A maker of service robots needs a full-size humanoid robot on wheeled legs for showrooms, receptions and offices. It has to roll among people, meet a seated visitor at eye level, rise to the height of a standing adult, and take and hand over small things across a counter. Floors are hard and dry, with door sills and wheelchair ramps. Visitors will touch it. Staff must be able to stop it from the robot itself or from across the room. Switched off in its low stance, it must stay upright by itself. For service it hangs from a workshop hoist.

It is a premium product: function and looks come before cost, but the numbers are small. The maker mills, turns, welds, cuts and bends sheet, prints, paints and assembles electronics. Its suppliers also cast, forge, mould, extrude, grind and plate, and sell catalogue drives and bearings.

| Target | Value |
|---|---|
| Volume | 50 a year |
| Driven axes, for the motion software | 38 |
| Low stance | through an 800 mm door; at most 900 mm long and 1.6 m high |
| Raised | at least 1.7 m high |
| Mass | 80 kg |
| Payload | 3 kg in each hand, 650 mm from the shoulder |
| Travel | 3 m/s on the level; ramps of 1 in 8 |
| Switched off | stays upright on 1 in 8, in any direction |
| Work on one charge | 6 h at 250 W on average, 48 V |
| Emergency stop | ISO 13850, two channels, also wireless |
| Hand change | on the sizes of ISO 9409-1-31.5-4-M5 |

# The design

**1. Loads: 100 kg on two wheels**

The target is 80 kg and the hands carry 6 kg. I size the legs for 100 kg, so that an overrun in mass doesn't break them. Raised, each leg carries 490 N. A ramp of 1 in 8 asks for 981 × 0.124 = 122 N of push.

**2. Upright with the power off, yet 1.7 m tall**

A robot that only balances falls when it is switched off. A prop would need its own drive. So the legs fold until a second pair of wheels, on the knee axes, touches the floor.
- With a 600 mm thigh leaning back 25° and a level 450 mm shank, all four 340 mm wheels stand on the floor. The robot is 450 + 340 = 790 mm long.
- With the knee 10° short of straight, hip and axle are 1,046 mm apart. The head then reaches about 1.9 m.

**3. Turning on the spot with wheels at the knees**

The hub motors steer by a difference in speed, so the knee wheels must slide sideways. Castors lose: the knee wheels stand 162 mm apart, and two swivelling 340 mm wheels would collide. Double-row omni wheels need no swivel. The price is a narrow rear track, against 450 mm at the driven tyres.

**4. Knee torque without a motor at the knee**

The knee axis already carries a wheel, the shank and four bearings. A drive there would widen the leg and put more than 3 kg at its far end. I set it 150 mm below the hip. A 50 mm crank and a 450 mm rod work the shank as a parallelogram.
- Standing 1.7 m tall, the knee lies 0.31 m from the line between hip and axle: 490 × 0.31 = 152 N m, against 160 rated.
- Lifting off the knee wheels takes up to 490 × 0.45 = 221 N m. That is over the rating and under the 300 N m peak, so it must be a short move.
- At both ends of the range the crank stands 32.5° off the rod's line: 300 / (0.05 × sin 32.5°) = 11.2 kN. The rod buckles at about 33 kN.
- The inner knee bearing takes 11.2 × 39 / 66.5 = 6.6 kN from the rod alone, against 7.8 kN static. The wheels' loads and shocks come on top: that sum is to be worked out, the bearing enlarged if it passes 7.8 kN, and its life tested.

The thigh is a milled channel closed by a plate. This box surrounds most of the rod and holds the knee shaft on both sides.

**5. Thirty-eight axes from few designs**

Each leg has four axes, each arm seven and each hand six; waist and neck have two each. Twenty-four of them use one module layout in three diameters: 126, 85 and 60 mm. Each has a frameless motor, a reducer, a crossed roller bearing, encoders, a driver board and a hollow shaft.

Legs need 360°/s and take shocks, so they get 49:1 cycloidal reducers. The same motor reaches 260°/s there before field weakening; behind a 100:1 strain wave gear it would reach 260 × 49 / 100 = 127°/s. That is enough for the waist, which uses that gear.

**6. Hips and waist on one plate**

A 15 mm plate of 7075 holds both hip roll modules, 190 mm apart. Each tyre stands 130 mm outside its roll axis: 490 × 0.13 = 64 N m, against 160. Leaning 60° forward with hanging arms, some 42 kg about 0.33 m above the waist asks for about 118 N m, against 185. Stretched arms take that over the rating, but not over the 398 N m peak.

**7. Arms that reach over a counter**

The straight arm holds a load 737 mm from the shoulder.
- At 650 mm the payload asks 3 × 9.81 × 0.65 = 19 N m and the arm itself about 22, against 47 rated. At full stretch hardly anything is left over.
- At the wrist the payload takes 3 × 9.81 × 0.191 = 5.6 of 7.8 N m, and the hand itself about 1 more. The pitch motor sits in the forearm and works through a crank and rod, which keeps the wrist slim.
- Fingers and thumb knuckles have self-locking lead screws, so they hold without current. The thumb's swing has no such lock. Its servo must get a self-locking gear, or a stop could drop the load.

**8. The battery as the middle of the torso**

Two 8 mm side plates of 6061 stand 136 mm apart with the 5.8 kg battery between them. The computers hang outside. An M8 thread on each shoulder mount takes an eye bolt for the hoist. The head's four cameras look out through one tinted ring.

**9. Cables through turning joints**

Most harnesses run through the hollow shafts and are tied beside each module's plug. The waist trunk has 16 mm² cores for 58 A and bows 28 mm backward, as slack for the waist pitch. A loop behind each wrist gives the hand's cable its slack.

**10. A stop that doesn't drop the robot**

Cutting power at once would topple a raised robot. Button and wireless receiver trip a safety relay. The robot kneels, and after 3 s two contactors in series open and the brakes close. Only a separate reset button lets the contactors close again; motion must then wait for a start command.

**Making, at 50 robots a year**

No shape is needed often enough to pay for a mould or die.
- Most loaded links: milled from 7075, with pockets rounded for the cutter.
- Torso frame, rims and module housings: 6061, milled or turned.
- Knee shafts and pins: turned and ground 42CrMo4.
- Torso side plates, thin plates and finger couplers: laser cut.
- Covers: printed PA12 (the chest window: resin), mostly with 2 mm walls; the silver and grey ones are painted, the black ones are not.
- Bought: reducers, motors, brakes, bearings, hub motors, tyres, omni wheels, finger actuators, battery, computers, sensors and safety parts.

**Assembly and service**

1. Build and test each module.
2. Fit the hip modules and yokes to the pelvis plate, then the waist, built aside.
3. Build each leg aside and bolt it to its hip. Inflate a tyre only when all sixteen rim screws are tight.
4. Build the torso frame on its base, with boards and computers.
5. Fit the chest's covers, insert the battery from behind, close the back, then fit neck and head.
6. Fit the arms from the shoulder outward, zero the joints and test on a tether.

For service, the battery comes out once the back shells are off. A hand comes off at four screws, once its cable is untied and unplugged at the wrist.

**Check against the brief**

The model that follows doesn't have the changes I ask for yet; reserve pack, thumb gear, damping of wrists and neck, trimmed edges, hand flange, the stop button's background, the buyer's answers and the sums and tests still open hold up its release.

| Target | Verdict |
|---|---|
| 50 a year | met: no tooling |
| 38 axes | met |
| 800 mm door, 900 mm, 1.6 m | met: about 700 wide, 790 long, 1.41 m high |
| Raised 1.7 m | met: about 1.9 m; balance to be tested |
| 80 kg | **missed**: the parts add up to about 92 kg, and the reserve pack comes on top. Will the buyer take that? If not, the eight 126 mm modules must get lighter first |
| 3 kg at 650 mm | met for the arm's joints (41 of 47 N m at the shoulder); with the body leaning 60° forward only for short moves, because of the waist; grip to be tested |
| 3 m/s | met: 1,200°/s gives 3.56 m/s |
| Ramp of 1 in 8 | met for the motors: 2 × 20 / 0.17 = 235 N against 122; the grip of the two driven tyres is to be tested, and the height of door sill that it climbs worked out |
| Upright when off, 1 in 8 (7°) | about 12° sideways by estimate; forward and backward to be worked out; a stop must also straighten the waist, whose brake would hold a lean; to be tested |
| 6 h at 250 W | met when new: 1,824 / 250 = 7.3 h; 6 h take 1,500 Wh, 82% of that, so the pack's ageing and the average draw are to be tested |
| Emergency stop | two channels and wireless; the button's yellow background is missing and must be added; to be tested |
| Hand change | met on bolt circle, recess diameter and pin; the flange is 44 mm across, not 40, and the threads are in the hand, so a standard tool needs an adapter; the flange must become 40 mm, but the threads stay where they are: from below, two of the four screws would run into the palm |
| Seated eye level | **missed** upright: cameras at about 1.35 m, seated eyes at about 1.2 m; will the buyer take a bow from the waist? |
| Touched by visitors | not shown: contact forces and pinch gaps are to be worked out, and speed and torque near people limited to suit |
| Hoist | met for the eye bolts (DIN 580): 2 × 140 = 280 kg straight up, from a spreader beam; their threads in aluminium are to be proof-loaded |
| Cost | not costed |

Trade-offs that I accept, unless a change is named:
- If the supply itself fails while the robot is raised, it falls. A fused reserve pack ahead of the contactors must feed drives, balance computer, safety relay and precharge unit until it has knelt; its size is to be worked out, and its mass checked against the 100 − 92 − 6 = 2 kg that the legs' sizing leaves for it.
- Wrists and neck have no brakes and sink in a stop. Their driver boards must short the motors' windings when the supply goes, so that a loaded hand sinks slowly enough to pull fingers away; its speed is to be tested.
- The reducers are bought without cases; cased ones would add mass.
- Some printed covers have slivers of about 0.4 mm. Visitors could cut themselves, so these edges must be trimmed back to the full wall.
- Fatigue of the links and the life of the flexing cables stay open: both are to be worked out and tested before release.

design.py (build123d, millimetres) builds the pieces and their assembly, and ends with product, the parts list, where each made piece names the folder of its shop programs. Its other words: bodies: what moves as one, the first standing still; joins: how the copies of a body hold; joints: a tree, each at 0 in the pose drawn; loops: pins that close a linkage; couples: gears, screws, belts and cables; rolls: how it runs on the floor; cables: drawn only; order: each copy with the way it comes from, and how far; show: about six seconds of the product at work; along: threaded on before the wire is fixed; yearly: how many are made in a year; spec: the ratings, loads, sizes and flows of such a product; drives: what moves each axis; tools: tool points with their payload; balances: it walks, flies, swims or balances. Part 1 of 5:

FILE: design.py
"""A wheel-legged humanoid with 38 driven axes, in its four-wheel stance. It faces -y; its left side is +x."""
import math
from bisect import bisect
from collections import defaultdict
from dataclasses import dataclass, replace
from functools import cache
from itertools import accumulate

from build123d import *


# ---------------------------------------------------------------- Skeleton
WHEEL_D = 340
THIGH_L, SHANK_L = 600, 450
THIGH_LEAN = 25  # backward from the hip
KNEE_FLEX = 90 + THIGH_LEAN  # the shank lies level
HIP_SWING = 60  # of the hip pitch, each way
HIP_Z = WHEEL_D / 2 + THIGH_L * math.cos(math.radians(THIGH_LEAN))
HIP_X = 166  # output face of the hip pitch module
HIP_ROLL = (95, 80, 780)  # output face of the hip roll module
WAIST_Z = 790  # where the pitch and yaw axes cross
WAIST_X, WAIST_TOP = 43, 882  # output faces of the pitch and yaw modules
SHOULDER_X, SHOULDER_Z = 272, 1150
SHOULDER_SEAM = 190  # output face of the shoulder pitch module
SHOULDER_FRONT = 42  # output face of the shoulder roll module
ARM_SPREAD, ELBOW_FLEX, HEAD_NOD = 2.5, 15, 18
ARM_YAW, UPPER_ARM_L = 180, 305  # from the shoulder
ELBOW_AHEAD, ELBOW_X = 18, 37
WRIST_ROLL, WRIST_DRIVE, FOREARM_L = 112, 154, 241  # from the elbow
FLANGE_DROP, HAND_AHEAD = 76, 11  # hand flange from the wrist
NECK_Y, NECK_FOOT, NECK_Z = 15, 1215, 1296
TYRE_X, TYRE_W, RIM_D = 225, 58, 254
KNEE_WHEEL_X, KNEE_WHEEL_W = 81, 40
WALL, THIN_WALL = 2, 1.6  # of the covers; of the plain, deeply curved ones

# Frames of the links, as they stand. side is 1 on the left and -1 on the right.
SIDES = {1: "left", -1: "right"}
THIGH = Pos(0, 0, HIP_Z) * Rot(THIGH_LEAN, 0, 0)
SHANK = THIGH * Pos(0, 0, -THIGH_L) * Rot(-THIGH_LEAN, 0, 0)
AXLE = SHANK * Pos(0, -SHANK_L, 0)
HEAD = Pos(0, NECK_Y, NECK_Z) * Rot(HEAD_NOD, 0, 0)
SHOULDER = {side: Pos(side * SHOULDER_X, 0, SHOULDER_Z) * Rot(0, 90 - 90 * side, 0) for side in SIDES}
UPPER_ARM = {side: Pos(side * SHOULDER_X, 0, SHOULDER_Z) * Rot(0, -side * ARM_SPREAD, 0) for side in SIDES}
FOREARM = {side: UPPER_ARM[side] * Pos(0, -ELBOW_AHEAD, -UPPER_ARM_L) * Rot(-ELBOW_FLEX, 0, 0) for side in SIDES}
WRIST = {side: FOREARM[side] * Pos(0, 0, -FOREARM_L) for side in SIDES}
HAND = {side: WRIST[side] * Pos(0, -HAND_AHEAD, -FLANGE_DROP) for side in SIDES}

# ---------------------------------------------------------------- Skin
# Rows of a sculpted body: place along it, from and to across, from and to in depth, fullness of the section (front and back, in the order given at its plane).
UPWARD = Plane((0, 0, 0), x_dir=(0, 0, 1), z_dir=(0, 1, 0))  # rows: z, x0, x1, y0, y1, fullness (back, front)
DOWNWARD = Plane((0, 0, 0), x_dir=(0, 0, -1), z_dir=(0, -1, 0))  # rows: -z, x0, x1, -y1, -y0, fullness (front, back)
TORSO_ROWS = [(790, -156, 156, -160, 150, (2.1, 2.05), 0), (840, -158, 158, -162, 148, (2.2, 2.1), 0), (900, -181, 181, -165, 146, (2.5, 2.25), 0),
              (955, -196, 196, -166, 146, (2.7, 2.35), 0), (975, -195, 195, -166, 146, (2.7, 2.4), 0), (1065, -183, 183, -159, 145, (2.9, 2.5), 0),
              (1160, -165, 165, -139, 139, (3, 2.7), 0), (1200, -156, 156, -116, 130, (3, 2.7), 5), (1226, -150, 150, -88, 120, (2.8, 2.6), 12),
              (1242, -143, 143, -60, 110, (2.6, 2.4), 22), (1254, -108, 108, -34, 98, (2.3, 2.2), 30), (1263, -50, 50, 5, 70, (2, 2), 38)]
COWL_ROWS = [(1211, -88, 88, -82, 104, 2.2, 15), (1234, -88, 88, -70, 104, 2.2, 15), (1254, -83, 83, -54, 98, 2.1, 15), (1264, -62, 62, -44, 78, 2, 15), (1273, -53, 53, -38, 68, 2, 15)]
UPPER_ARM_ROWS = [(-33, -36, 36, -50, 67, (4, 3), 0), (12, -39, 39, -54, 68, (4, 3), 0), (55, -53, 53, -58, 67, (3.4, 2.6), 0), (100, -61, 61, -58, 66, (3.1, 2.4), 0),
                  (150, -58, 58, -55, 63, (3.1, 2.3), 0), (194, -49, 49, -49, 58, (3.1, 2.2), 0), (218, -40, 40, -40, 44, (2.6, 2.1), 0), (234, -32, 32, -32, 31, (2.1, 2), 0)]
FOREARM_ROWS = [(-49, -60, 60, -50, 50, 5.6, 0), (4, -60, 60, -50, 50, 5.6, 0), (55, -57, 57, -46, 44, 4, 0), (109, -54, 54, -43, 45, 3.2, 0)]
WRIST_ROWS = [(111, -54, 54, -43, 45, 3.2, 0), (150, -55, 55, -44, 45, 4, 0), (200, -55, 55, -43, 43, 5, 0), (245, -54, 54, -41, 38, 5.5, 0), (288, -50, 50, -30, 30, 5.5, 0)]
HAND_ROWS = [(1, -24, 24, -24, 24, 2.2, 0), (14, -28, 28, -28, 28, 2.2, 0), (27, -29, 29, -30, 30, 2.4, 0), (42, -19, 17, -33, 33, 3, 0), (56, -24, 18, -42, 42, 4.5, 0),
             (80, -31, 24, -47, 47, 5, 0), (110, -31, 29, -48, 48, 5, 0), (137, -28, 34, -48, 48, 5.5, 0)]
THIGH_ROWS = [(-114, 140, 180, -26, 30, 2.6, 0), (-88, 122, 187, -54, 62, 3, 0), (-40, 106, 196, -74, 85, 3.5, 0), (30, 94, 202, -78, 87, 3.6, 0), (150, 86, 207, -79, 81, 3.6, 0),
              (260, 85, 211, -73, 80, 3.6, 0), (350, 88, 212, -65, 80, 3.7, 0), (425, 91, 212, -59, 80, 3.9, 0), (520, 108, 211, -49, 68, 4, 0), (585, 124, 209, -44, 48, 4, 0), (640, 130, 206, -42, 42, 4, 0)]
HEAD_R, HEAD_RIM, HEAD_CROWN, HEAD_BALL = 142, 66, 108, 50  # from the pitch axis
SHOULDER_BALL, SHOULDER_ROOT = 70, 62
# The pelvis bowl: its outline from the front (x, z), and how far forward its skin stands, at each height and at each of PELVIS_ACROSS. Depth
PELVIS_FLOOR, PELVIS_TOP = 660, 858
PELVIS_FLANK = ((84, PELVIS_FLOOR), (110, 668), (128, 683), (148, 709), (155, 742), (150, 785), (140, PELVIS_TOP))
PELVIS_ACROSS = (0, 30, 60, 85, 105, 120, 138, 160)
PELVIS_ROWS = {650: (50, 47, 46, 45, 44, 44, 44, 44), 670: (71, 67, 65, 63, 59, 58, 58, 58), 690: (89, 82, 79, 76, 72, 70, 70, 70), 714: (110, 104, 95, 86, 79, 75, 72, 71), 740: (131, 125, 114, 100, 86, 77, 70, 68),
               770: (147, 143, 131, 113, 93, 75, 59, 56), 800: (151, 148, 138, 121, 100, 76, 42, 24), 830: (146, 143, 133, 116, 96, 73, 32, -6), 860: (134, 131, 120, 102, 80, 56, 16, -30)}
HUB_COVER_R = 110

# ---------------------------------------------------------------- Features
UP, DOWN, LEFT, RIGHT, FRONT, BACK = (Vector(v) for v in ((0, 0, 1), (0, 0, -1), (1, 0, 0), (-1, 0, 0), (0, -1, 0), (0, 1, 0)))
PITCH = {2: 0.4, 2.5: 0.45, 3: 0.5, 4: 0.7, 5: 0.8, 6: 1, 8: 1.25}
CLEAR = {2: 2.4, 2.5: 2.9, 3: 3.4, 4: 4.5, 5: 5.5, 6: 6.6}
HEAD_D = {2: 3.8, 2.5: 4.5, 3: 5.5, 4: 7, 5: 8.5, 6: 10}
COUNTERBORE = {2: 4.5, 2.5: 5.1, 3: 6.1, 4: 8.1, 5: 10, 6: 11}
LEAD_IN = 0.5
SLIP, PRESS, GLUE, SEAT_OVER = 0.04, 0.03, 0.06, 0.01  # on the diameter; the last is a k5 bearing seat
FAR = 400
CUT = Mode.SUBTRACT


def polar(r, angle):
    return r * math.cos(math.radians(angle)), r * math.sin(math.radians(angle))


def outline(circles):
    """A face drawn counter-clockwise as a taut belt round circles (u, v, r); a negative r is a hollow, 0 a sharp corner."""
    normals, edges = [], []
    for (u, v, r), (u2, v2, r2) in zip(circles, circles[1:] + circles[:1]):
        normals.append(math.atan2(v2 - v, u2 - u) - math.acos(max(-1, min(1, (r - r2) / math.hypot(u2 - u, v2 - v)))))
    on = lambda c, a: Vector(c[0] + c[2] * math.cos(a), c[1] + c[2] * math.sin(a))
    for k, c in enumerate(circles):
        a, b, following = normals[k - 1], normals[k], circles[(k + 1) % len(circles)]
        sweep = (b - a) % math.tau if c[2] > 0 else -((a - b) % math.tau)
        if (on(c, a) - on(c, b)).length > 1e-5:
            edges.append(Edge.make_three_point_arc(on(c, a), on(c, a + sweep / 2), on(c, b)))
        if (on(c, b) - on(following, b)).length > 1e-5:
            edges.append(Edge.make_line(on(c, b), on(following, b)))
    return Face(Wire(edges))


def polygon(*corners):
    """A face through corners (u, v) or (u, v, radius), counter-clockwise."""
    circles = []
    for k, c in enumerate(corners):
        here = Vector(c[0], c[1])
        a, b = ((Vector(p[0], p[1]) - here).normalized() for p in (corners[k - 1], corners[(k + 1) % len(corners)]))
        r = c[2] if len(c) > 2 else 0
        centre = here + (a + b).normalized() * (r / math.sin(math.radians(a.get_angle(b)) / 2)) if r else here
        circles.append((centre.X, centre.Y, math.copysign(r, b.cross(a).Z)))
    return outline(circles)


def rectangle(u0, u1, v0, v1, r=0):
    return polygon((u0, v0, r), (u1, v0, r), (u1, v1, r), (u0, v1, r))


def slot(a, b, r):
    return outline([(*a, r), (*b, r)])


def panes(field, ribs, r):
    """What is left of a face between its ribs, with the corners rounded for the cutter."""
    left = [face.outer_wire() for face in Compound([field]).cut(*ribs).faces() if face.area > 1.1 * r * face.outer_wire().length / 2]
    return [Face(wire.offset_2d(-r).offset_2d(r)) for wire in left]


def blended(core, lobes, r):
    """A face with lobes, and the corners between them filled for the cutter."""
    return Face(Compound([core]).fuse(*lobes).clean().face().outer_wire().offset_2d(r).offset_2d(-r))


def zigzag(width, *nodes):
    """The diagonals of a truss."""
    return [slot(a, b, width / 2) for a, b in zip(nodes, nodes[1:])]


def disc(u, v, r):
    return Face(Wire.make_circle(r, Plane((u, v, 0))))


def prism(axis, lo, hi, face):
    """The face, drawn in (y, z), (x, z) or (x, y), from lo to hi along the axis."""
    plane = {"x": Plane.YZ.offset(lo), "y": Plane.XZ.offset(-hi), "z": Plane.XY.offset(lo)}[axis]
    return Solid.extrude(plane * face, plane.z_dir * (hi - lo))


def plate(axis, lo, hi, face, mode=Mode.ADD):
    add(prism(axis, lo, hi, face), mode=mode)


def pockets(axis, lo, hi, faces):
    add([prism(axis, lo, hi, face) for face in faces], mode=CUT)


def block(x0=-FAR, x1=FAR, y0=-FAR, y1=FAR, z0=-4 * FAR, z1=4 * FAR):
    return Solid.make_box(x1 - x0, y1 - y0, z1 - z0, Plane((x0, y0, z0)))


def spot(x, y, z, way, across=None):
    """A place on a face, and the way that the face looks."""
    return Plane((x, y, z), x_dir=across, z_dir=way)


def mirrored(place, side):
    flip = lambda v: Vector(side * v.X, v.Y, v.Z)
    return Plane(flip(place.origin), x_dir=flip(place.x_dir), z_dir=flip(place.z_dir))


def shifted(place, u=0, v=0, w=0):
    return Plane(place.from_local_coords((u, v, w)), x_dir=place.x_dir, z_dir=place.z_dir)


def reverse(place, w=0):
    return Plane(place.offset(w).origin, x_dir=place.x_dir, z_dir=-place.z_dir)


def bolt_circle(place, d, count, start=None):
    return [shifted(place, *polar(d / 2, (180 / count if start is None else start) + k * 360 / count)) for k in range(count)]


def rod(place, d, z0, z1):
    return Solid.make_cylinder(d / 2, z1 - z0, place.offset(z0))


def ball(r, at=(0, 0, 0), pole=UP):
    return Solid.make_sphere(r, Plane(at, z_dir=pole))


def spun(face, place=Plane.XY):
    """The face, drawn in (r, z), revolved about the place's axis."""
    return Solid.revolve(Plane.XZ * face, 360, Axis.Z).transform_shape(place.reverse_transform)


def profile(*corners):
    """A lathe profile through corners (r, z) or (r, z, chamfer)."""
    points = []
    for k, c in enumerate(corners):
        here = Vector(c[0], c[1])
        near = (corners[k - 1], corners[(k + 1) % len(corners)])
        points += [here + (Vector(p[0], p[1]) - here).normalized() * c[2] for p in near] if len(c) > 2 else [here]
    return Face(Wire.make_polygon(points))


def turn(*corners, place=Plane.XY, mode=Mode.ADD):
    add(spun(profile(*corners), place), mode=mode)


def ring(inner, outer, z0, z1, place=Plane.XY, mode=Mode.ADD):
    turn((inner / 2, z0), (outer / 2, z0), (outer / 2, z1), (inner / 2, z1), place=place, mode=mode)


def drill(places, d, depth, above=0):
    add([rod(p, d, -depth, above) for p in places], mode=CUT)


def bore(place, d, depth, lead=LEAD_IN):
    """A seat with a lead-in."""
    turn((0, -depth), (d / 2, -depth), (d / 2, -lead), (d / 2 + lead, 0), (0, 0), place=place, mode=CUT)


def tap(places, m, depth, through=False):
    drill(places, m, depth)
    if not through:
        drill(places, round(m - PITCH[m], 2), depth + 3 * PITCH[m])


def clear(places, m, grip, sunk=0):
    """Clearance holes under the heads' seats, with counterbores above them."""
    drill(places, CLEAR[m], grip)
    if sunk:
        drill(places, COUNTERBORE[m], 0, sunk)


def section(x, y0, y1, z0, z1, n, mid):
    """The outline across X at x: y0 to y1 wide at height mid, z0 to z1 high. n: 2 an ellipse, 3 full, 6 nearly square (above, below)."""
    y, half, edges = (y0 + y1) / 2, (y1 - y0) / 2, []
    for high, power in zip((z1 - mid, z0 - mid), n):
        turns = [k * math.pi / 400 for k in range(401)]
        rise = [abs(math.sin(t)) ** (2 / power) if 0 < k < 400 else 0 for k, t in enumerate(turns)]
        fine = [(x, y + half * math.copysign(abs(math.cos(t)) ** (2 / power), math.cos(t)), mid + high * r) for t, r in zip(turns, rise)]
        run = [0, *accumulate(math.dist(a, b) for a, b in zip(fine, fine[1:]))]
        spots = [(bisect(run, s := run[-1] * k / 12) - 1, s) for k in range(1, 12)]
        between = [Vector(fine[i]) + (Vector(fine[i + 1]) - Vector(fine[i])) * ((s - run[i]) / (run[i + 1] - run[i])) for i, s in spots]
        ways = [Vector(0, 0, way * math.copysign(run[-1] / 12, high)) for way in (1, -1)]
        edges.append(Edge.make_spline([Vector(fine[0]), *between, Vector(fine[-1])], ways, parameters=list(range(13)), scale=False))
    return Wire(edges)


def barrel_end(row, depth, axis):
    """Rows that close an end as a barrel about "y" (across) or "z" (high), or as a "drum": a barrel about y whose rims are as round as the section."""
    x, y0, y1, z0, z1, n, mid = row
    y, rows = (y0 + y1) / 2, []
    for f in (0.12, 0.2, 0.3, 0.4, 0.5, 0.6, 0.7, 0.8, 0.87, 0.93, 0.97, 0.99, 1):
        fy, fz = ((1 - (1 - f * f) ** (n / 2)) ** (1 / n), f) if axis == "drum" else (1, f) if axis == "y" else (f, 1)
        rows.append((x + depth * (1 - math.sqrt(1 - f * f)), y + (y0 - y) * fy, y + (y1 - y) * fy, mid + (z0 - mid) * fz, mid + (z1 - mid) * fz, n, mid))
    return rows


def even(rows):
    """Rows at even steps, on curves that pass through the given ones and never overshoot them."""
    flat = [(*r[:5], *(r[5] if isinstance(r[5], tuple) else (r[5], r[5])), r[6]) for r in rows]
    steps = [math.hypot(b[0] - a[0], max(abs(v - u) for u, v in zip(a[1:5], b[1:5]))) for a, b in zip(flat, flat[1:])]
    rates = [[(v - u) / h for u, v in zip(a, b)] for a, b, h in zip(flat, flat[1:], steps)]
    slopes = [rates[0], *([2 * p * q / (p + q) if p * q > 0 else 0 for p, q in zip(a, b)] for a, b in zip(rates, rates[1:])), rates[-1]]
    out, count = [], 36
    for i in range(count):
        s, k = i * sum(steps) / (count - 1), 0
        while k < len(steps) - 1 and s > steps[k]:
            s, k = s - steps[k], k + 1
        t, h = s / steps[k], steps[k]
        r = [(1 + 2 * t) * (1 - t) ** 2 * a + t * (1 - t) ** 2 * h * p + t * t * (3 - 2 * t) * b + t * t * (t - 1) * h * q for a, b, p, q in zip(flat[k], flat[k + 1], slopes[k], slopes[k + 1])]
        out.append((*r[:5], (r[5], r[6]), r[7]))
    return out


def body(rows, at, wall=0.0, start=None, end=None):
    """A smooth solid through rows. start, end: (radius, axis) closes that end as a barrel. With wall: the room inside, which runs past an open end."""
    if wall:
        near = [(rows[max(k - 1, 0)], rows[min(k + 1, len(rows) - 1)]) for k in range(len(rows))]
        rows = [(r[0], *(r[i] + wall * math.hypot(1, (b[i] - a[i]) / (b[0] - a[0])) * (1 if i % 2 else -1) for i in range(1, 5)), *r[5:]) for r, (a, b) in zip(rows, near)]
    for way, how in ((1, start), (-1, end)):
        first, rest = (rows[0], rows[1:]) if way > 0 else (rows[-1], rows[-2::-1])
        first = (first[0] + way * (wall if how else -bool(wall)), *first[1:])
        rows = ((barrel_end(first, way * (how[0] - wall), how[1]) if how else [first]) + rest)[::way]
    return Solid.make_loft([at * section(*r) for r in even(rows)])


@cache
def torso_skin(wall=0.0):
    return body(TORSO_ROWS, UPWARD, wall)


@cache
def cowl_skin(wall=0.0):
    return body(COWL_ROWS, UPWARD, wall)


@cache
def upper_arm_skin(wall=0.0):
    return body(UPPER_ARM_ROWS, DOWNWARD, wall, start=(36, "z"))


@cache
def forearm_skin(wall=0.0):
    return body(FOREARM_ROWS, DOWNWARD, wall, start=(49, "drum"))


@cache
def wrist_skin(wall=0.0):
    return body(WRIST_ROWS, DOWNWARD, wall, end=(30, "y"))


@cache
def hand_skin(wall=0.0):
    return body(HAND_ROWS, DOWNWARD, wall)


@cache
def thigh_skin(wall=0.0):
    return body(THIGH_ROWS, DOWNWARD, wall, start=(8, "y"), end=(42, "y"))


def arc_face(*points):
    """A face through points (r, z); a point (r, z, "arc") lies on an arc between its neighbours."""
    edges = []
    for k, p in enumerate(points):
        a, b = points[k - 1], points[(k + 1) % len(points)]
        if len(p) > 2:
            edges.append(Edge.make_three_point_arc(a, p[:2], b))
        elif len(b) == 2:
            edges.append(Edge.make_line(p, b))
    return Face(Wire(edges))


# ---------------------------------------------------------------- Joint modules
@dataclass(frozen=True)
class Plug:
    """A catalogue socket with its plug in it, standing on a board."""
    label: str
    grams: float
    size: tuple  # along x, along y, high
    power: tuple  # places of the pins for 48 V and ground
    hole: float
    others: tuple  # the CAN pins, or the solder tabs
    other_hole: float
    cable_d: float
    cable_h: float  # above the board
    lying: bool = False  # its cable leaves along x; from a standing one, along y either way


XT60 = Plug("XT60PW right-angle socket with its keyed plug, 30 A, 60 A peak", 11, (31, 15.5, 8.2), ((-13.6, 3.6), (-13.6, -3.6)), 2.7, ((-7.6, 6.75), (-7.6, -6.75)), 1.7, 6.5, 3.25, lying=True)
XT30 = Plug("XT30(2+2) upright socket with its keyed elbow plug, 15 A, 30 A peak, and CAN pair", 4.5, (5.4, 15, 20), ((0, 4.8), (0, -0.2)), 1.8, ((1, -4.8), (-1, -4.8)), 0.8, 5, 16.5)
NANO_FIT = Plug("Nano-Fit 2 x 2 upright header with its latched plug, 6.5 A, 16 high when mated, and a boot that turns the cores aside", 1.3, (8.8, 6, 20.5), ((-2.65, 1.25), (-2.65, -1.25)), 1.2,
                ((-0.15, 1.25), (-0.15, -1.25)), 1.2, 3.5, 18.25)


@dataclass(frozen=True)
class Module:
    """A joint module. Its output face is z = 0, and it runs back along -z."""
    name: str
    d: float
    nose_d: float  # pilot in the link that holds it
    nose_l: float
    grip: float  # of a link under the screw heads
    screw: float
    screw_l: float
    mount_circle: float
    mount_count: int
    output_d: float
    output_circle: float
    output_count: int
    spigot_d: float  # pilot in the link that it turns
    spigot_l: float
    pin_d: float
    gear_d: float  # pitch circle
    gear_l: float
    pilot_d: float  # of the housing in the gear ring
    stub_l: float  # of the rotor shaft in the gear
    bearing: int
    stator_d: float
    gap_d: float
    stator_l: float  # of the stack
    winding_l: float  # the end turns stand out of it on both sides
    hub_d: float
    tube_d: float
    tube_bore: float
    brake_l: float
    brake_flange: float
    tie: float
    tie_l: float
    seal: tuple  # outside and width of the lip seal between the rotor and the cable tube
    post_circle: float
    post_angle: float
    post_screw: float
    post_screw_l: float
    board_d: float
    parts_h: float
    cap_wall: float
    plug: Plug
    plug_r: float
    plug_angles: tuple  # of its sockets: a feed of its own, or in and out
    phase_angle: float  # of the first of the motor's leads
    lead_d: float  # of the motor's three leads
    lead_circle: float
    pad_r: tuple  # where they are soldered to the board
    pad_aside: float
    brake_pad: tuple
    ring_d: float  # of the output encoder; the board comes off over it
    saddles: tuple = ()  # on the cap, for the cables that only pass through: angle, radius and height
    gearing: str = "strain wave"
    ratio: int = 100

    bearing_bore = property(lambda m: BEARINGS[m.bearing][0])
    bearing_d = property(lambda m: BEARINGS[m.bearing][1])
    bearing_w = property(lambda m: BEARINGS[m.bearing][2])
    shaft_end_d = property(lambda m: m.bearing_bore - 1)
    web_t = property(lambda m: 2 if m.gear_d > m.nose_d else 0)  # of the gear ring, where the output bearing is smaller than the teeth
    gear_back = property(lambda m: -m.nose_l - m.gear_l)
    wall_back = property(lambda m: m.gear_back + PILOT_L - 1 - m.bearing_w)
    plate_front = property(lambda m: m.wall_back - m.stator_l - 2)
    plate_back = property(lambda m: m.plate_front - m.bearing_w - 1)
    brake_back = property(lambda m: m.plate_back - m.brake_l)
    board_front = property(lambda m: m.brake_back - BOARD_GAP)
    board_back = property(lambda m: m.board_front - BOARD_T)
    back = property(lambda m: m.board_back - m.parts_h - m.cap_wall)
    board_bore = property(lambda m: m.ring_d + 0.6)
    ring_back = property(lambda m: m.back + m.cap_wall + 2)  # just clear of the cap's hub
    ring_l = property(lambda m: m.parts_h - 0.5)  # it reaches into the board's bore, and is read from the side
    tube_seat_d = property(lambda m: m.tube_d - 0.6)
    yoke_d = property(lambda m: m.stator_d - (m.stator_d - m.gap_d) / 4)
    brake_pilot_d = property(lambda m: m.bearing_d + 4)
    relief = property(lambda m: (m.bearing_d + 6, round(m.yoke_d + 2), m.bearing_w + 1 - RELIEF_FLOOR if m.brake_l else m.winding_l - 0.5))  # for the end turns: inside, outside, depth
    ties = property(lambda m: [shifted(reverse(Plane.XY, m.plate_back), *polar(m.mount_circle / 2, a)) for a in ((0, 90, 180, 270) if m.mount_count == 8 else (0, 120, 240))])
    seal_back = property(lambda m: m.gear_back + PILOT_L + m.stub_l)
    posts = property(lambda m: bolt_circle(reverse(Plane.XY, m.plate_back), m.post_circle, 3, m.post_angle))
    on_board = property(lambda m: reverse(Plane.XY, m.board_front))
    motor_pads = property(lambda m: [Vector(r, -m.pad_aside).rotate(Axis.Z, m.phase_angle + 120 * k) for k, r in enumerate(m.pad_r)])
    brake_pads = property(lambda m: [Vector(m.brake_pad) + BACK * (way * BRAKE_PITCH / 2) for way in (-1, 1)])
    lead_ways = property(lambda m: [shifted(m.on_board, *(pad.normalized() * (m.lead_circle / 2) + UP * (m.board_front - m.plate_back))) for pad in m.motor_pads])


BEARINGS = {6701: (12, 18, 4, 13.9), 6803: (17, 26, 5, 19.9), 6805: (25, 37, 7, 28.8), 6004: (20, 42, 12, 27), 6005: (25, 47, 12, 32), 6205: (25, 52, 15, 33.6)}  # bore, outside, width, inner ring; all have two seals
PILOT_L, BOARD_GAP, BOARD_T, ENCODER_T, END_PLAY, SEAL_SQUEEZE, BRAKE_PITCH = 1.5, 3.5, 1.6, 2, 0.15, 0.4, 2.6
TUBE_SHORT = 2  # the cable tube's seat ends so far behind the output face
POLE_RING_GAP = 1.5  # to the board, on which a sensor 1 high reads it
HOUSING_FLANGE, END_FLANGE = 3.5, 2.5
HOUSING_WALL, RELIEF_FLOOR = 2, 2.5  # between the ribs round the tie screws; behind the motor's end turns
SADDLE_L, SADDLE_W, SADDLE_H, SADDLE_BAR, TIE_W, TIE_T = 7, 5, 4.5, 2, 2.5, 1  # a cable tie goes under the saddle's bar
LEG = Module("Leg", d=126, nose_d=100, nose_l=16, grip=9, screw=6, screw_l=20, mount_circle=114, mount_count=8, output_d=82, output_circle=66, output_count=8, spigot_d=50, spigot_l=3, pin_d=5,
             gear_d=82, gear_l=17, pilot_d=106, stub_l=8.5, bearing=6805, stator_d=104, gap_d=74, stator_l=20, winding_l=4, hub_d=30, tube_d=20, tube_bore=18, brake_l=9, brake_flange=2.5, tie=4, tie_l=45, seal=(26, 4),
             post_circle=88, post_angle=90, post_screw=3, post_screw_l=12, board_d=100, parts_h=5.5, cap_wall=2, plug=XT60, plug_r=40, plug_angles=(0,), phase_angle=60,
             lead_d=2.2, lead_circle=77, pad_r=(36.8, 36.8, 36.8), pad_aside=1.85, brake_pad=(-22, 38), ring_d=25, saddles=((135, 36, 4.5), (-135, 36, 4.5)), gearing="cycloidal", ratio=49)
WAIST = replace(LEG, gear_d=101.6, gear_l=27, saddles=((60, 38, 7), (-60, 38, 7)), gearing="strain wave", ratio=100)  # the leg's motor behind a longer gear
ARM = Module("Arm", d=85, nose_d=61, nose_l=13, grip=8, screw=4, screw_l=16, mount_circle=75, mount_count=8, output_d=48, output_circle=38, output_count=6, spigot_d=28, spigot_l=2.5, pin_d=3,
             gear_d=63.5, gear_l=17, pilot_d=67, stub_l=8, bearing=6803, stator_d=62, gap_d=40, stator_l=16, winding_l=2.5, hub_d=23, tube_d=12, tube_bore=10, brake_l=8, brake_flange=2, tie=3, tie_l=35, seal=(16, 3),
             post_circle=54, post_angle=60, post_screw=2.5, post_screw_l=10, board_d=72, parts_h=5.5, cap_wall=2, plug=XT30, plug_r=30, plug_angles=(19, -19), phase_angle=0,
             lead_d=1.6, lead_circle=54, pad_r=(24.7, 31.2, 31.2), pad_aside=1.85, brake_pad=(5.5, 31), ring_d=15)
SMALL = Module("Wrist", d=60, nose_d=41, nose_l=10, grip=6, screw=3, screw_l=12, mount_circle=52, mount_count=6, output_d=32, output_circle=24, output_count=6, spigot_d=16, spigot_l=2, pin_d=2,
               gear_d=43.2, gear_l=12.5, pilot_d=46, stub_l=6, bearing=6701, stator_d=42, gap_d=27, stator_l=9, winding_l=2, hub_d=16, tube_d=8, tube_bore=6, brake_l=0, brake_flange=0, tie=2.5, tie_l=25, seal=(12, 3),
               post_circle=37, post_angle=60, post_screw=2, post_screw_l=12, board_d=51, parts_h=4.5, cap_wall=1.5, plug=NANO_FIT, plug_r=22, plug_angles=(15, -15), phase_angle=0,
               lead_d=0.9, lead_circle=36, pad_r=(16.5, 21.5, 21.5), pad_aside=1.05, brake_pad=(), ring_d=11)
POST_FLOOR = {LEG.name: 4.9, ARM.name: 3.9, SMALL.name: 3.6}  # of the cap under its screws


def mount_screws(place, m):
    return bolt_circle(place.offset(m.grip - m.nose_l), m.mount_circle, m.mount_count)


def output_screws(place, m, grip=None):
    return bolt_circle(place.offset(grip or m.grip), m.output_circle, m.output_count)


def module_seat(place, m, thickness, from_front=False):
    """Pilot and screw holes in the link that holds a module; in an angle, it is bored from the outside."""
    bore(place.offset(thickness - m.nose_l) if from_front else reverse(place, -m.nose_l), m.nose_d, thickness)
    clear(mount_screws(place, m), m.screw, m.grip, thickness - m.grip)


def output_seat(place, m, thickness, grip=None):
    """Pilot, pin hole and screw holes in the link that a module turns."""
    grip = grip or m.grip
    bore(reverse(place), m.spigot_d, thickness)
    clear(output_screws(place, m, grip), m.screw, grip, thickness - grip)
    drill([shifted(reverse(place), -m.output_circle / 2)], m.pin_d + 0.1, m.spigot_l + 1)


def housing_relief(m):
    return (*m.relief[:2], m.wall_back, m.wall_back + m.relief[2])


def end_plate_relief(m):
    return (*m.relief[:2], m.plate_front - m.relief[2], m.plate_front)


def make_housing_blank(m):
    front, rear, pilot = m.gear_back, m.plate_front - 2, (m.pilot_d - SLIP) / 2
    lip = m.bearing_d / 2 - 1.2
    with BuildPart() as blank:
        turn((lip, front + PILOT_L), (lip, front + PILOT_L - 1), (m.bearing_d / 2, front + PILOT_L - 1), (m.bearing_d / 2, m.wall_back, 0.3), (m.stator_d / 2 - 1, m.wall_back),
             (m.stator_d / 2 - 1, m.wall_back - 1), (m.stator_d / 2, m.wall_back - 1), (m.stator_d / 2, rear, 0.3), (m.d / 2, rear), (m.d / 2, front, 0.3), (pilot, front), (pilot, front + PILOT_L, 0.3))
    return blank.part


def beside_ribs(m):
    """What is milled off the motor's outside, down to a thin tube with a rib round each tie screw."""
    return disc(0, 0, m.d) - blended(disc(0, 0, m.stator_d / 2 + HOUSING_WALL), [slot((0, 0), (p.origin.X, p.origin.Y), CLEAR[m.tie] / 2 + 1.5) for p in m.ties], 6.5)


def make_housing(m):
    with BuildPart() as housing:
        add(make_housing_blank(m))
        plate("z", m.plate_front - 2, m.gear_back - HOUSING_FLANGE, beside_ribs(m), CUT)
        ring(*housing_relief(m), mode=CUT)
        drill(m.ties, CLEAR[m.tie], m.gear_back - m.plate_back)
    return housing.part


def make_end_plate_blank(m):
    front, back, pilot = m.plate_front, m.plate_back, (m.stator_d - SLIP) / 2
    lip, spigot = m.bearing_d / 2 - 1.2, (m.brake_pilot_d - SLIP) / 2
    rear = [(lip, back - 1), (spigot, back - 1, 0.3), (spigot, back)] if m.brake_l else [(lip, back)]  # it centres the brake
    with BuildPart() as blank:
        turn(*rear, (m.d / 2, back, 0.3), (m.d / 2, front - 2), (pilot, front - 2), (pilot, front, 0.3), (m.bearing_d / 2, front, 0.3),
             (m.bearing_d / 2, back + 1 - END_PLAY), (lip, back + 1 - END_PLAY))
    return blank.part


def make_end_plate(m):
    with BuildPart() as end_plate:
        add(make_end_plate_blank(m))
        ring(*end_plate_relief(m), mode=CUT)
        clear(m.ties, m.tie, m.bearing_w)
        drill(m.lead_ways, m.lead_d + 1.2, m.bearing_w + 1)
        if m.brake_l:
            plate("z", m.plate_back + END_FLANGE, m.plate_front - 2, beside_ribs(m), CUT)
        else:
            tap(m.posts, m.post_screw, m.bearing_w + 1, through=True)
    return end_plate.part


def make_rotor_shaft(m):
    """Hollow; the wave generator is pressed on in front, the brake hub and the pole ring sit behind."""
    front, rear = m.seal_back, m.brake_back - 0.5 - ENCODER_T
    hole, end, seat, shoulder = m.tube_d / 2 + 0.5, (m.shaft_end_d + PRESS) / 2, (m.bearing_bore + SEAT_OVER) / 2, BEARINGS[m.bearing][3] / 2 - 0.1
    step_front, step_rear, hub = m.gear_back + PILOT_L + 0.5, m.plate_back - 0.5, (m.hub_d - GLUE) / 2
    with BuildPart() as shaft:
        turn((hole, rear), (end, rear, 0.3), (end, step_rear), (seat, step_rear + 1), (seat, m.plate_front), (shoulder, m.plate_front), (shoulder, m.plate_front + 1), (hub, m.plate_front + 1, 0.3),
             (hub, m.wall_back - 1, 0.3), (shoulder, m.wall_back - 1), (shoulder, m.wall_back), (seat, m.wall_back), (seat, step_front - 1), (end, step_front), (end, front, 0.3), (hole, front))
    return shaft.part


def make_cable_tube(m):
    """Pressed into the output up to its shoulder, and steadied by the cap. It guards the harness and carries the output encoder's ring; the input seal runs on its hard-anodised skin."""
    hole, r, seat = m.tube_bore / 2, m.tube_d / 2, (m.tube_seat_d + PRESS) / 2
    with BuildPart() as tube:
        turn((hole, m.back, 0.4), (r, m.back, 0.3), (r, -m.nose_l), (seat, -m.nose_l), (seat, -TUBE_SHORT - 0.3, 0.3), (hole, -TUBE_SHORT - 0.3))
    return tube.part


def cap_screws(m):
    return [p.offset(m.plate_back - m.board_back + POST_FLOOR[m.name]) for p in m.posts]


def sockets(board, m):
    return [Plane(board.location * Rot(0, 0, angle) * Pos(m.plug_r, 0, BOARD_T)) for angle in m.plug_angles]


def outlet(socket, plug, way=1):
    """Where the cable leaves a plug, with x along the cable; way: to which side of a standing plug."""
    u, v, _ = plug.size
    return Plane(socket.location * (Pos(u / 2, 0, plug.cable_h) if plug.lying else Pos(plug.power[0][0] / 2, way * v / 2, plug.cable_h) * Rot(0, 0, 90 * way)))


def outlets(m):
    return [outlet(socket, m.plug, way) for socket, way in zip(sockets(m.on_board, m), (1, -1))]


def plug_saddles(m):
    """The tops of the saddles on which each cable is tied just outside its plug."""
    return [shifted(p, SADDLE_L / 2 + (0.5 if m.plug.lying else 1.5), 0, -m.plug.cable_d / 2) for p in outlets(m)]


def way_saddles(m):
    return [Plane(reverse(Plane.XY, m.back).location * Rot(0, 0, angle) * Pos(r, 0, high)) for angle, r, high in m.saddles]


def saddle(top, width, height):
    tunnel = block(-TIE_W / 2 - 0.3, TIE_W / 2 + 0.3, z0=-SADDLE_BAR - TIE_T - 0.5, z1=-SADDLE_BAR)
    return block(-SADDLE_L / 2, SADDLE_L / 2, -width / 2, width / 2, -height, 0).cut(tunnel).moved(top.location)


CAN_SOCKET, FINGER_ROOM = (45, 15), (38, -17, 22)  # beside a lying plug: the JST GH socket; the window from this radius on, between these sides
CAP_NOTCH = (64, 37, 6, 19)  # angle, radius, half width and depth: in an arm's cap, for the cable that comes along the elbow


def make_module_cap(m):
    """Its window leaves the plugs free for finger and thumb; its saddles take the cables' pull and twist off them."""
    r, floor, hub, (u, v, _) = m.d / 2, m.back + m.cap_wall, m.tube_d / 2 + 0.2, m.plug.size
    deep, width = m.board_back - m.back, min(m.plug.cable_d, SADDLE_W)
    windows = [prism("z", 0, deep, rectangle(-u / 2 - 0.7, r, -v / 2 - 0.7, v / 2 + 0.7, 0.5)).moved(p.location) for p in sockets(m.on_board, m)]
    if m.plug.lying:
        windows.append(prism("z", BOARD_T, FAR, rectangle(FINGER_ROOM[0], FAR, *FINGER_ROOM[1:], 3)).moved(m.on_board.location))
    else:
        windows.append(prism("z", m.back, m.board_back, rectangle(m.plug_r - u / 2 - 1.5, FAR, -v / 2, v / 2)))
    if m is ARM:
        angle, inner, half, depth = CAP_NOTCH
        windows.append(prism("z", m.back, m.back + depth, rectangle(inner, FAR, -half, half, 2)).rotate(Axis.Z, angle))
    with BuildPart() as cap:
        turn((hub, m.back), (r, m.back, 1), (r, m.plate_back), (r - m.cap_wall, m.plate_back), (r - m.cap_wall, floor), (hub + 2, floor), (hub + 2, floor + 1.5), (hub, floor + 1.5, LEAD_IN))
        add([rod(p, 2 * m.post_screw + 2.5, m.plate_back - m.board_back, m.plate_back - floor) for p in m.posts])
        add(windows, mode=CUT)
        add([saddle(p, width, SADDLE_H if m.plug.lying else m.back - p.origin.Z) for p in plug_saddles(m)] + [saddle(p, SADDLE_W, m.back - p.origin.Z) for p in way_saddles(m)])
        clear(cap_screws(m), m.post_screw, POST_FLOOR[m.name], m.parts_h)
    return cap.part


def make_tie(*cables):
    """Drawn tight round a saddle's bar and the cables (aside, above the saddle, d) on it."""
    half = min(cables[0][2], SADDLE_W) / 2
    belt = lambda t: outline([(-half, -SADDLE_BAR, t), (half, -SADDLE_BAR, t), *((v, h, d / 2 + t) for v, h, d in cables)])
    v, h, d = cables[0]
    with BuildPart() as tie:
        plate("x", -TIE_W / 2, TIE_W / 2, belt(TIE_T))
        plate("x", -2.2, 2.2, rectangle(v + d / 2 + 0.3, v + d / 2 + 3.5, h - 2, h + 2, 0.5))  # its head
        plate("x", -TIE_W, TIE_W, belt(0), CUT)
    return tie.part


def board_holes(m):
    return [polar(m.post_circle / 2, m.post_angle + 120 * k) for k in range(3)]


def power_pins(places, plug):
    return [shifted(p, *at) for p in places for at in plug.power]


def socket_holes(places, plug):
    drill(power_pins(places, plug), plug.hole, BOARD_T)
    drill([shifted(p, *at) for p in places for at in plug.others], plug.other_hole, BOARD_T)


def make_driver_board(m):
    with BuildPart() as board:
        with BuildSketch():
            Circle(m.board_d / 2)
            Circle(m.board_bore / 2, mode=CUT)
            with Locations(*board_holes(m)):
                Circle(m.post_screw / 2 + 0.1, mode=CUT)
        extrude(amount=BOARD_T)
        socket_holes(sockets(Plane.XY, m), m.plug)
    return board.part


def make_socket(plug):
    """With its plug in it; the cut corners are its key, and the groove is where the two meet."""
    u, v, h = plug.size[0] / 2, plug.size[1] / 2, plug.size[2]
    with BuildPart() as socket:
        if plug.lying:
            plate("x", -u, u, polygon((-v + 2, 0), (v, 0), (v, h), (-v + 2, h), (-v, h - 2), (-v, 2)))
            add(block(2.5, 3).cut(block(y0=0.5 - v, y1=v - 0.5, z1=h - 0.5)), mode=CUT)
        else:
            plate("z", 0, h, polygon((-u, -v), (u - 1, -v), (u, 1 - v), (u, v - 1), (u - 1, v), (-u, v)))
            add(block(z0=9, z1=9.5).cut(block(0.5 - u, u - 0.5, 0.5 - v, v - 0.5)), mode=CUT)
        add([rod(p, plug.hole - 0.3, -BOARD_T - 0.8, 0) for p in power_pins([Plane.XY], plug)])
    return socket.part


def make_ring(inner, outer, z0, z1):
    with BuildPart() as plain:
        ring(inner, outer, z0, z1)
    return plain.part


def make_bearing_ring(number, outer):
    d, outside, width, split = BEARINGS[number]
    return make_ring(split + 0.1, outside, 0, width) if outer else make_ring(d, split, 0, width)


def make_output_race(m):
    """Outer ring of the crossed roller bearing."""
    r = m.output_d / 2
    with BuildPart() as race:
        turn((r + 0.1, -m.nose_l), ((m.nose_d - SLIP) / 2, -m.nose_l), ((m.nose_d - SLIP) / 2, -1.5, LEAD_IN), (r + 2.5, -1.5), (r + 2.5, -4.5), (r + 0.1, -4.5))
    return race.part


def make_output_flange(m):
    """Inner ring of the crossed roller bearing, with its spigot and clocking pin."""
    spigot, seat = (m.spigot_d - SLIP) / 2, m.tube_seat_d / 2
    with BuildPart() as flange:
        turn((seat, -m.nose_l), (m.output_d / 2, -m.nose_l), (m.output_d / 2, 0, 0.3), (spigot, 0), (spigot, m.spigot_l, LEAD_IN), (spigot - 2, m.spigot_l),
             (m.tube_bore / 2, 1 - TUBE_SHORT), (m.tube_bore / 2, -TUBE_SHORT), (seat, -TUBE_SHORT))
        add(rod(shifted(Plane.XY, -m.output_circle / 2), m.pin_d, 0, m.spigot_l))
        drill(bolt_circle(Plane.XY, m.output_circle, m.output_count), m.screw, m.nose_l - 1.5)
    return flange.part


def make_gear_ring(m):
    """Circular spline, or the pin ring of the cycloidal reducer. The output bearing's outer ring is fixed to its front."""
    r, web = m.gear_d / 2, m.output_d / 2 + 1
    front = [(web, -m.nose_l), (web, -m.nose_l - m.web_t), (r, -m.nose_l - m.web_t)] if m.web_t else [(r, -m.nose_l)]
    with BuildPart() as gear:
        turn(*front, (r, m.gear_back + PILOT_L + 0.2), (m.pilot_d / 2, m.gear_back + PILOT_L + 0.2), (m.pilot_d / 2, m.gear_back), (m.d / 2, m.gear_back, 0.3), (m.d / 2, -m.nose_l, 0.3))
        drill([*bolt_circle(Plane.XY.offset(-m.nose_l), m.mount_circle, m.mount_count)], m.screw, m.gear_l)
        drill([p.offset(m.plate_back - m.gear_back) for p in m.ties], m.tie, m.gear_l - 1)
    return gear.part


def make_flexspline(m):
    """The thin cup of a strain wave gear, or the discs and carrier of a cycloidal one."""
    r, top, end = m.gear_d / 2 - 0.2, -m.nose_l, m.gear_back + PILOT_L + 0.5
    inner, face = generator_d(m) / 2 + 0.1, top - m.web_t - 0.5
    floor = face - (0.8 if m.gearing == "strain wave" else 4.5)
    with BuildPart() as cup:
        turn((m.seal[0] / 2 + 2, top), (m.seal[0] / 2 + 2, floor), (inner, floor), (inner, end), (r, end), (r, face), (m.output_d / 3, face), (m.output_d / 3, top))
    return cup.part


def generator_d(m):
    return m.gear_d - 1.8 if m.gearing == "strain wave" else m.gear_d / 2


def make_generator(m):
    """Wave generator or eccentric. Its nose holds the lip seal that keeps the gear's grease out of the gap between rotor shaft and cable tube."""
    seat = m.shaft_end_d + (0 if m.gearing == "strain wave" else PRESS + GLUE)
    with BuildPart() as generator:
        ring(seat, generator_d(m), m.gear_back + PILOT_L + 0.5, m.seal_back)
        ring(m.seal[0], m.seal[0] + 3, m.seal_back, m.seal_back + m.seal[1])
    return generator.part


def make_input_seal(m):
    squeeze = 0.15 * (m.seal[0] - m.tube_d)
    return make_ring(m.tube_d - squeeze, m.seal[0], m.seal_back, m.seal_back + m.seal[1])


def make_stator(m):
    """The laminated ring with its twelve wound teeth and their potted end turns, and the sleeves that take its three leads through the end plate and the brake."""
    z1, z0 = m.wall_back - 1, m.wall_back - 1 - m.stator_l
    with BuildPart() as stator:
        ring(m.gap_d, m.stator_d - GLUE, z0, z1)
        ring(m.gap_d + 1, m.yoke_d, z0 - m.winding_l, z1 + m.winding_l)
        add([rod(p, m.lead_d + 0.6, m.plate_back - z0, m.brake_l) for p in m.lead_ways])
        add([Solid.make_box(1.3, 1, m.stator_l, Plane.XY.rotated((0, 0, 30 * k))).translate((*polar(m.gap_d / 2 - 1, 30 * k), z0)) for k in range(12)], mode=CUT)
    return stator.part


def make_rotor(m):
    """The magnet ring on its steel carrier."""
    z1, z0, r = m.wall_back - 1.5, m.wall_back - 0.5 - m.stator_l, m.gap_d / 2 - 0.5
    with BuildPart() as rotor:
        ring(m.hub_d, 2 * r, z0, z1)
        if m.gap_d - m.hub_d > 30:
            ring(m.hub_d + 6, 2 * r - 12, z0, z1 - 4, mode=CUT)
    return rotor.part

def make_brake(m):
    """Coil, springs and armature in one body. The module's tie screws clamp the ears of its flange, and its three posts carry the board."""
    middle, hole = m.plate_back - m.brake_l + 2.5, m.shaft_end_d + 7
    with BuildPart() as brake:
        ring(hole, m.post_circle + 8, m.brake_back, m.plate_back)
        add([prism("z", m.plate_back - m.brake_flange, m.plate_back, slot((0.7 * p.origin.X, 0.7 * p.origin.Y), (p.origin.X, p.origin.Y), HEAD_D[m.tie] / 2)) for p in m.ties])
        ring(hole, m.lead_circle - 5, middle - 1, middle + 1, mode=CUT)
        bore(Plane.XY.offset(m.plate_back), m.brake_pilot_d, 1.2, 0.3)
        add([rod(p, 2 * m.post_screw, m.brake_l, m.brake_l + BOARD_GAP) for p in m.posts])
        drill(brake_posts(m), m.post_screw, BOARD_GAP + 4)
        clear([p.offset(m.brake_flange) for p in m.ties], m.tie, m.brake_flange)
        drill(m.lead_ways, m.lead_d + 1.2, 0, m.brake_l)
    return brake.part


def brake_posts(m):
    return [p.offset(m.brake_l + BOARD_GAP) for p in m.posts]


def make_brake_disc(m):
    middle = m.plate_back - m.brake_l + 2.5
    with BuildPart() as disc:
        ring(m.shaft_end_d, m.shaft_end_d + 6, m.brake_back, m.plate_back - 0.5)
        ring(m.shaft_end_d + 5, m.lead_circle - 6, middle - 0.8, middle + 0.8)
    return disc.part


# ---------------------------------------------------------------- Standard parts
TAPPING = {2.9: (5.5, 2.4, 2.3, 3.2), 3.9: (7.4, 3.2, 3.1, 4.3)}  # head across and high, pilot, clearance


def make_cap_screw(m, length):
    with BuildPart() as screw:
        turn((0, -length), (m / 2, -length, 0.12 * m), (m / 2, 0), (HEAD_D[m] / 2, 0), (HEAD_D[m] / 2, m), (0, m))
        plate("z", 0.45 * m, m, polygon(*(polar(0.46 * m, 60 * k) for k in range(6))), CUT)
    return screw.part


def make_tapping_screw(d, length):
    head_d, head_h = TAPPING[d][:2]
    with BuildPart() as screw:
        turn((0, -length), (0.1 * d, -length), (d / 2, 0.8 * d - length), (d / 2, 0), (head_d / 2, 0), (head_d / 2, head_h, 0.4 * head_h), (0, head_h))
    return screw.part


def make_dowel(d, length, edge=None):
    with BuildPart() as pin:
        turn((0, 0), (d / 2, 0, edge or d / 10), (d / 2, length, edge or d / 10), (0, length))
    return pin.part


def make_locknut():
    """ISO 7040 M12."""
    with BuildPart() as nut:
        plate("z", 0, 10.8, polygon(*(polar(10.4, 60 * k) for k in range(6))))
        turn((0, 10.8), (8.45, 10.8), (7.2, 14.4), (0, 14.4))
        drill([Plane.XY], 12, 0, 14.4)
    return nut.part


def make_unit(w, h, depth, ear_d):
    """A boxed unit standing on z = 0, with a screw ear above and below."""
    with BuildPart() as unit:
        plate("z", 0, depth, rectangle(-w / 2, w / 2, -h / 2, h / 2, 2))
        plate("z", 0, EAR_T, slot((0, -h / 2 - EAR_OUT), (0, h / 2 + EAR_OUT), 4.5))
        clear(unit_screws(Plane.XY, h), ear_d, EAR_T)
    return unit.part


def make_grommet(bore_d, hole_d, wall):
    """Its collar lies on z = 0, and its barb snaps out behind the wall."""
    r, hole = bore_d / 2, hole_d / 2
    with BuildPart() as grommet:
        turn((r, -wall - 2), (hole - 0.3, -wall - 2), (hole + 0.7, -wall), (hole, -wall), (hole, 0), (hole + 2, 0), (hole + 2, 1.5, 0.5), (r, 1.5))
    return grommet.part


def make_long_grommet(length, hole_d, wall):
    """For a slot along x; its ends are so far apart."""
    with BuildPart() as grommet:
        for grow, z0, z1 in ((2, 0, 1.5), (0, -wall, 0), (0.7, -wall - 1.5, -wall)):
            plate("z", z0, z1, slot((-length / 2, 0), (length / 2, 0), hole_d / 2 + grow))
        plate("z", -FAR, FAR, slot((-length / 2, 0), (length / 2, 0), hole_d / 2 - 1.5), CUT)
    return grommet.part


def make_flanged_bush(d, outside, length):
    """Its flange, 1 thick, stands on z = 0."""
    with BuildPart() as bush:
        turn((d / 2 + 0.02, 0), (outside / 2 + 1.5, 0), (outside / 2 + 1.5, 1), ((outside + PRESS) / 2, 1), ((outside + PRESS) / 2, length, 0.3), (d / 2 + 0.02, length))
    return bush.part


def make_e_clip(groove_d, outside, thickness):
    """It opens toward +x."""
    with BuildPart() as clip:
        ring(groove_d, outside, 0, thickness)
        plate("z", 0, thickness, polygon((0, -0.43 * groove_d), (outside, -0.5 * groove_d), (outside, 0.5 * groove_d), (0, 0.43 * groove_d)), CUT)
    return clip.part


def make_set_screw(m, length):
    with BuildPart() as screw:
        turn((0, -length), (m / 2, -length, 0.12 * m), (m / 2, 0), (0, 0))
        plate("z", -0.5 * m, 0, polygon(*(polar(0.28 * m, 60 * k) for k in range(6))), CUT)
    return screw.part


def make_cable_clip(d):
    """Its screw stands at the origin, and the cable runs along y."""
    with BuildPart() as clip:
        plate("y", -4, 4, outline([(-4, 0, 0), (CLIP_OUT, d / 2 + 1, d / 2 + 1), (CLIP_OUT - d / 2 - 2, EAR_T + 1, -1), (-4, EAR_T, 0)]))
        drill([spot(CLIP_OUT, 4, d / 2 + 1, BACK)], d, 8)
        clear([Plane.XY.offset(EAR_T)], 3, EAR_T)
    return clip.part


EAR_T, EAR_OUT, CLIP_OUT = 2, 4, 9


def unit_screws(place, h, lift=EAR_T):
    return [shifted(place, 0, way * (h / 2 + EAR_OUT), lift) for way in (-1, 1)]


# ---------------------------------------------------------------- Covers: common features
COVER_FLOOR = 3  # under a cover's screw head
POST_D = {2.5: 7.5, 3: 9, 4: 11, 2.9: 8.5, 3.9: 10}
LAP = 4  # of the near half under a screw that joins two halves


def hollow(outer, room, posts=()):
    """A cover's wall, with posts that stand in from it."""
    return outer.cut(room.cut(*posts) if posts else room)


def standoffs(places, m, reach=FAR / 3):
    return [rod(p, POST_D[m], 0, reach) for p in places]


def standoff_holes(places, m, reach=FAR / 3):
    return [*(rod(p, CLEAR[m], -1, COVER_FLOOR + 1) for p in places), *(rod(p, COUNTERBORE[m] + 0.4, COVER_FLOOR, reach) for p in places)]


def cross_posts(places):
    return [rod(p, POST_D[2.9] + 1, -FAR / 4, FAR / 4) for p in places]


def cross_holes(places):
    """For screws that cut their thread in the far half."""
    head_d, _, pilot, free = TAPPING[2.9]
    return [*(rod(p, pilot, -11, 0.5) for p in places), *(rod(p, free, 0, LAP + 1) for p in places), *(rod(p, head_d + 0.7, LAP, FAR / 4) for p in places)]


def less(shape, *tools):
    for tool in tools:
        shape = shape.cut(*tool) if isinstance(tool, list) else shape.cut(tool)
    return shape


def within(shape, region):
    """The largest solid of the shape that lies in the region."""
    return max(Compound(list(shape.solids())).intersect(region).solids(), key=lambda s: s.volume)


def make_cover(wall, region, place=Location()):
    """One cover, cut from its limb's wall."""
    solid = within(wall, region).transform_shape(Plane(place).reverse_transform)
    with BuildPart() as cover:
        add(solid, clean=False)
    return cover.part


def make_mirrored(maker, *sizes):
    solid = maker(*sizes).solid()
    with BuildPart() as other_hand:
        add(solid.mirror(Plane.YZ), clean=False)
    return other_hand.part


# ---------------------------------------------------------------- Pelvis and waist
LEG_RING, LEG_HUB, LEG_PLATE = 66, 44, 15  # radii of a link round a leg module and on its output; thickness
AT_HIP_ROLL = spot(*HIP_ROLL, FRONT, RIGHT)
AT_HIP_PITCH = spot(HIP_X, 0, HIP_Z, LEFT, UP.rotate(Axis.X, -22.5))
AT_WAIST_PITCH = spot(WAIST_X, 0, WAIST_Z, LEFT, FRONT + DOWN)
AT_WAIST_YAW = spot(0, 0, WAIST_TOP, DOWN, FRONT)
PELVIS_BACK = HIP_ROLL[1] + LEG.nose_l
PELVIS_FRONT = PELVIS_BACK - LEG_PLATE
POST_X = WAIST_X - LEG.nose_l + LEG_PLATE / 2
POST_BOTTOM = WAIST_Z - LEG_RING
POST_FOOT, POST_FOOT_T, POST_SCREW_X = (-30, 744, 826), 13, 22  # its far edge, bottom and top
POST_SCREWS = [spot(side * POST_SCREW_X, PELVIS_BACK, z, BACK) for side in SIDES for z in (752, 818)]
POST_DOWELS = [spot(side * POST_SCREW_X, PELVIS_FRONT, 785, BACK) for side in SIDES]
PELVIS_COVER_SCREWS = [spot(POST_X - 2, y, POST_BOTTOM, DOWN) for y in (-42, 48)]
PELVIS_REAR_SCREWS = [spot(side * 42, PELVIS_BACK, z, BACK) for side in SIDES for z in (722, 838)]
AT_IMU, IMU_SIZE = spot(0, PELVIS_BACK, 835, BACK, UP), (22, 36, 16)
AT_FUSE_BOX, FUSE_BOX_SIZE = spot(0, PELVIS_BACK, 784, BACK, LEFT), (56, 50, 48)
PELVIS_PEG = spot(POST_X - 1.5, -LEG_RING, 750, FRONT)  # steadies the cover's front
PELVIS_FLOOR_X, PELVIS_CHEEK_Y, PELVIS_CHEEK_Z, PELVIS_RAKE = 42, 36, 807, (10, 21)  # the last: where its floor begins to rise toward the back, and at what angle
PELVIS_WAY, PELVIS_SLOT, HARNESS_HOLE = spot(0, PELVIS_BACK, 730, BACK, LEFT), 14, 20  # of the trunk cables; between the slot's ends


def make_pelvis_plate():
    x, _, z = HIP_ROLL
    with BuildPart() as pelvis:
        plate("y", PELVIS_FRONT, PELVIS_BACK, slot((-x, z), (x, z), LEG_RING))
        for side in SIDES:
            module_seat(mirrored(AT_HIP_ROLL, side), LEG, LEG_PLATE)
        pockets("y", PELVIS_FRONT, PELVIS_BACK - LEG.grip, [rectangle(x - 9, FAR, 0, 4 * FAR), rectangle(-FAR, 9 - x, 0, 4 * FAR)])  # the modules' steel rings stiffen its ends
        clear(POST_SCREWS, 6, LEG_PLATE)
        drill([p.offset(LEG_PLATE) for p in POST_DOWELS], 6 + SLIP, LEG_PLATE)
        plate("y", PELVIS_FRONT, PELVIS_BACK, slot(*((way * PELVIS_SLOT / 2, PELVIS_WAY.origin.Z) for way in (-1, 1)), HARNESS_HOLE / 2), CUT)
        plate("y", PELVIS_FRONT, PELVIS_BACK, rectangle(-14, 14, 763, 805, 8.5), CUT)
        tap(PELVIS_REAR_SCREWS, 4, 9)
        tap(unit_screws(AT_IMU, IMU_SIZE[1], 0) + unit_screws(AT_FUSE_BOX, FUSE_BOX_SIZE[1], 0), 3, 8)
    return pelvis.part


def make_waist_post():
    """An angle, whose foot stands on the pelvis plate with two rows of screws."""
    top, inner, (edge, low, high) = HIP_ROLL[2] + LEG_RING, POST_X - LEG_PLATE / 2, POST_FOOT
    with BuildPart() as post:
        plate("x", inner, inner + LEG_PLATE, outline([(0, WAIST_Z, LEG_RING), (10 - LEG_RING, POST_BOTTOM + 10, 10), (PELVIS_FRONT, POST_BOTTOM, 0), (PELVIS_FRONT, top, 0)]))
        plate("y", PELVIS_FRONT - POST_FOOT_T, PELVIS_FRONT, rectangle(edge, inner, low, high))
        plate("y", PELVIS_FRONT - POST_FOOT_T, PELVIS_FRONT, rectangle(-14, 14, low + 14, high - 14, 7), CUT)
        module_seat(AT_WAIST_PITCH, LEG, LEG_PLATE)
        tap([p.offset(-LEG_PLATE) for p in POST_SCREWS], 6, POST_FOOT_T, through=True)
        drill(POST_DOWELS, 6 - 0.02, POST_FOOT_T)
        tap(PELVIS_COVER_SCREWS, 4, 9)
        drill([PELVIS_PEG], 6.5, 8)
    return post.part


def make_waist_bracket():
    outer, under = WAIST_X + LEG_PLATE, WAIST_TOP - LEG_PLATE
    with BuildPart() as bracket:
        plate("x", WAIST_X, outer, outline([(0, WAIST_Z, LEG_HUB), (LEG_HUB, WAIST_TOP, 0), (-LEG_HUB, WAIST_TOP, 0)]))
        plate("z", under, WAIST_TOP, outline([(0, 0, LEG_HUB), (outer, -LEG_HUB, 0), (outer, LEG_HUB, 0)]))
        output_seat(AT_WAIST_PITCH, LEG, LEG_PLATE)
        output_seat(AT_WAIST_YAW, LEG, LEG_PLATE)
    return bracket.part


YOKE_T, YOKE_LOW, YOKE_HIGH = 14, 700, 796


def make_hip_yoke():
    x, y, z = HIP_ROLL
    inner = HIP_X - LEG.nose_l
    outer = inner + YOKE_T
    with BuildPart() as yoke:
        plate("y", y - YOKE_T, y, outline([(x, z, LEG_HUB), (inner - 12, YOKE_LOW, -12), (inner, YOKE_LOW, 0), (outer, YOKE_LOW, 0), (outer, YOKE_HIGH, 0), (inner, YOKE_HIGH + 12, -12)]))
        plate("x", inner, outer, outline([(0, HIP_Z, LEG_RING), (y, YOKE_LOW, 0), (y, YOKE_HIGH, 0), (y - YOKE_T - 12, YOKE_HIGH, 0)]))
        output_seat(AT_HIP_ROLL, LEG, YOKE_T)
        module_seat(AT_HIP_PITCH, LEG, YOKE_T, from_front=True)
    return yoke.part


def pelvis_skin(wall=0.0):
    """The left half of the bowl before it is trimmed. With wall: the room inside."""
    heights, sections = list(PELVIS_ROWS), []
    around = lambda values, k: (values[max(k - 1, 0)], values[min(k + 1, len(values) - 1)])
    for j, (z, row) in enumerate(PELVIS_ROWS.items()):
        points, (low, high) = [], around(heights, j)
        for k, x in enumerate(PELVIS_ACROSS):
            (x0, x1), (y0, y1) = around(PELVIS_ACROSS, k), around(row, k)
            points.append(Vector(x, wall * math.hypot(1, (y1 - y0) / (x1 - x0), (PELVIS_ROWS[high][k] - PELVIS_ROWS[low][k]) / (high - low)) - row[k], z))
        back = [points[-1], Vector(x, PELVIS_BACK, z), Vector(0, PELVIS_BACK, z), points[0]]
        sections.append(Wire([Edge.make_spline(points, parameters=list(PELVIS_ACROSS)), *Wire.make_polygon(back, close=False).edges()]))
    return Solid.make_loft(sections)
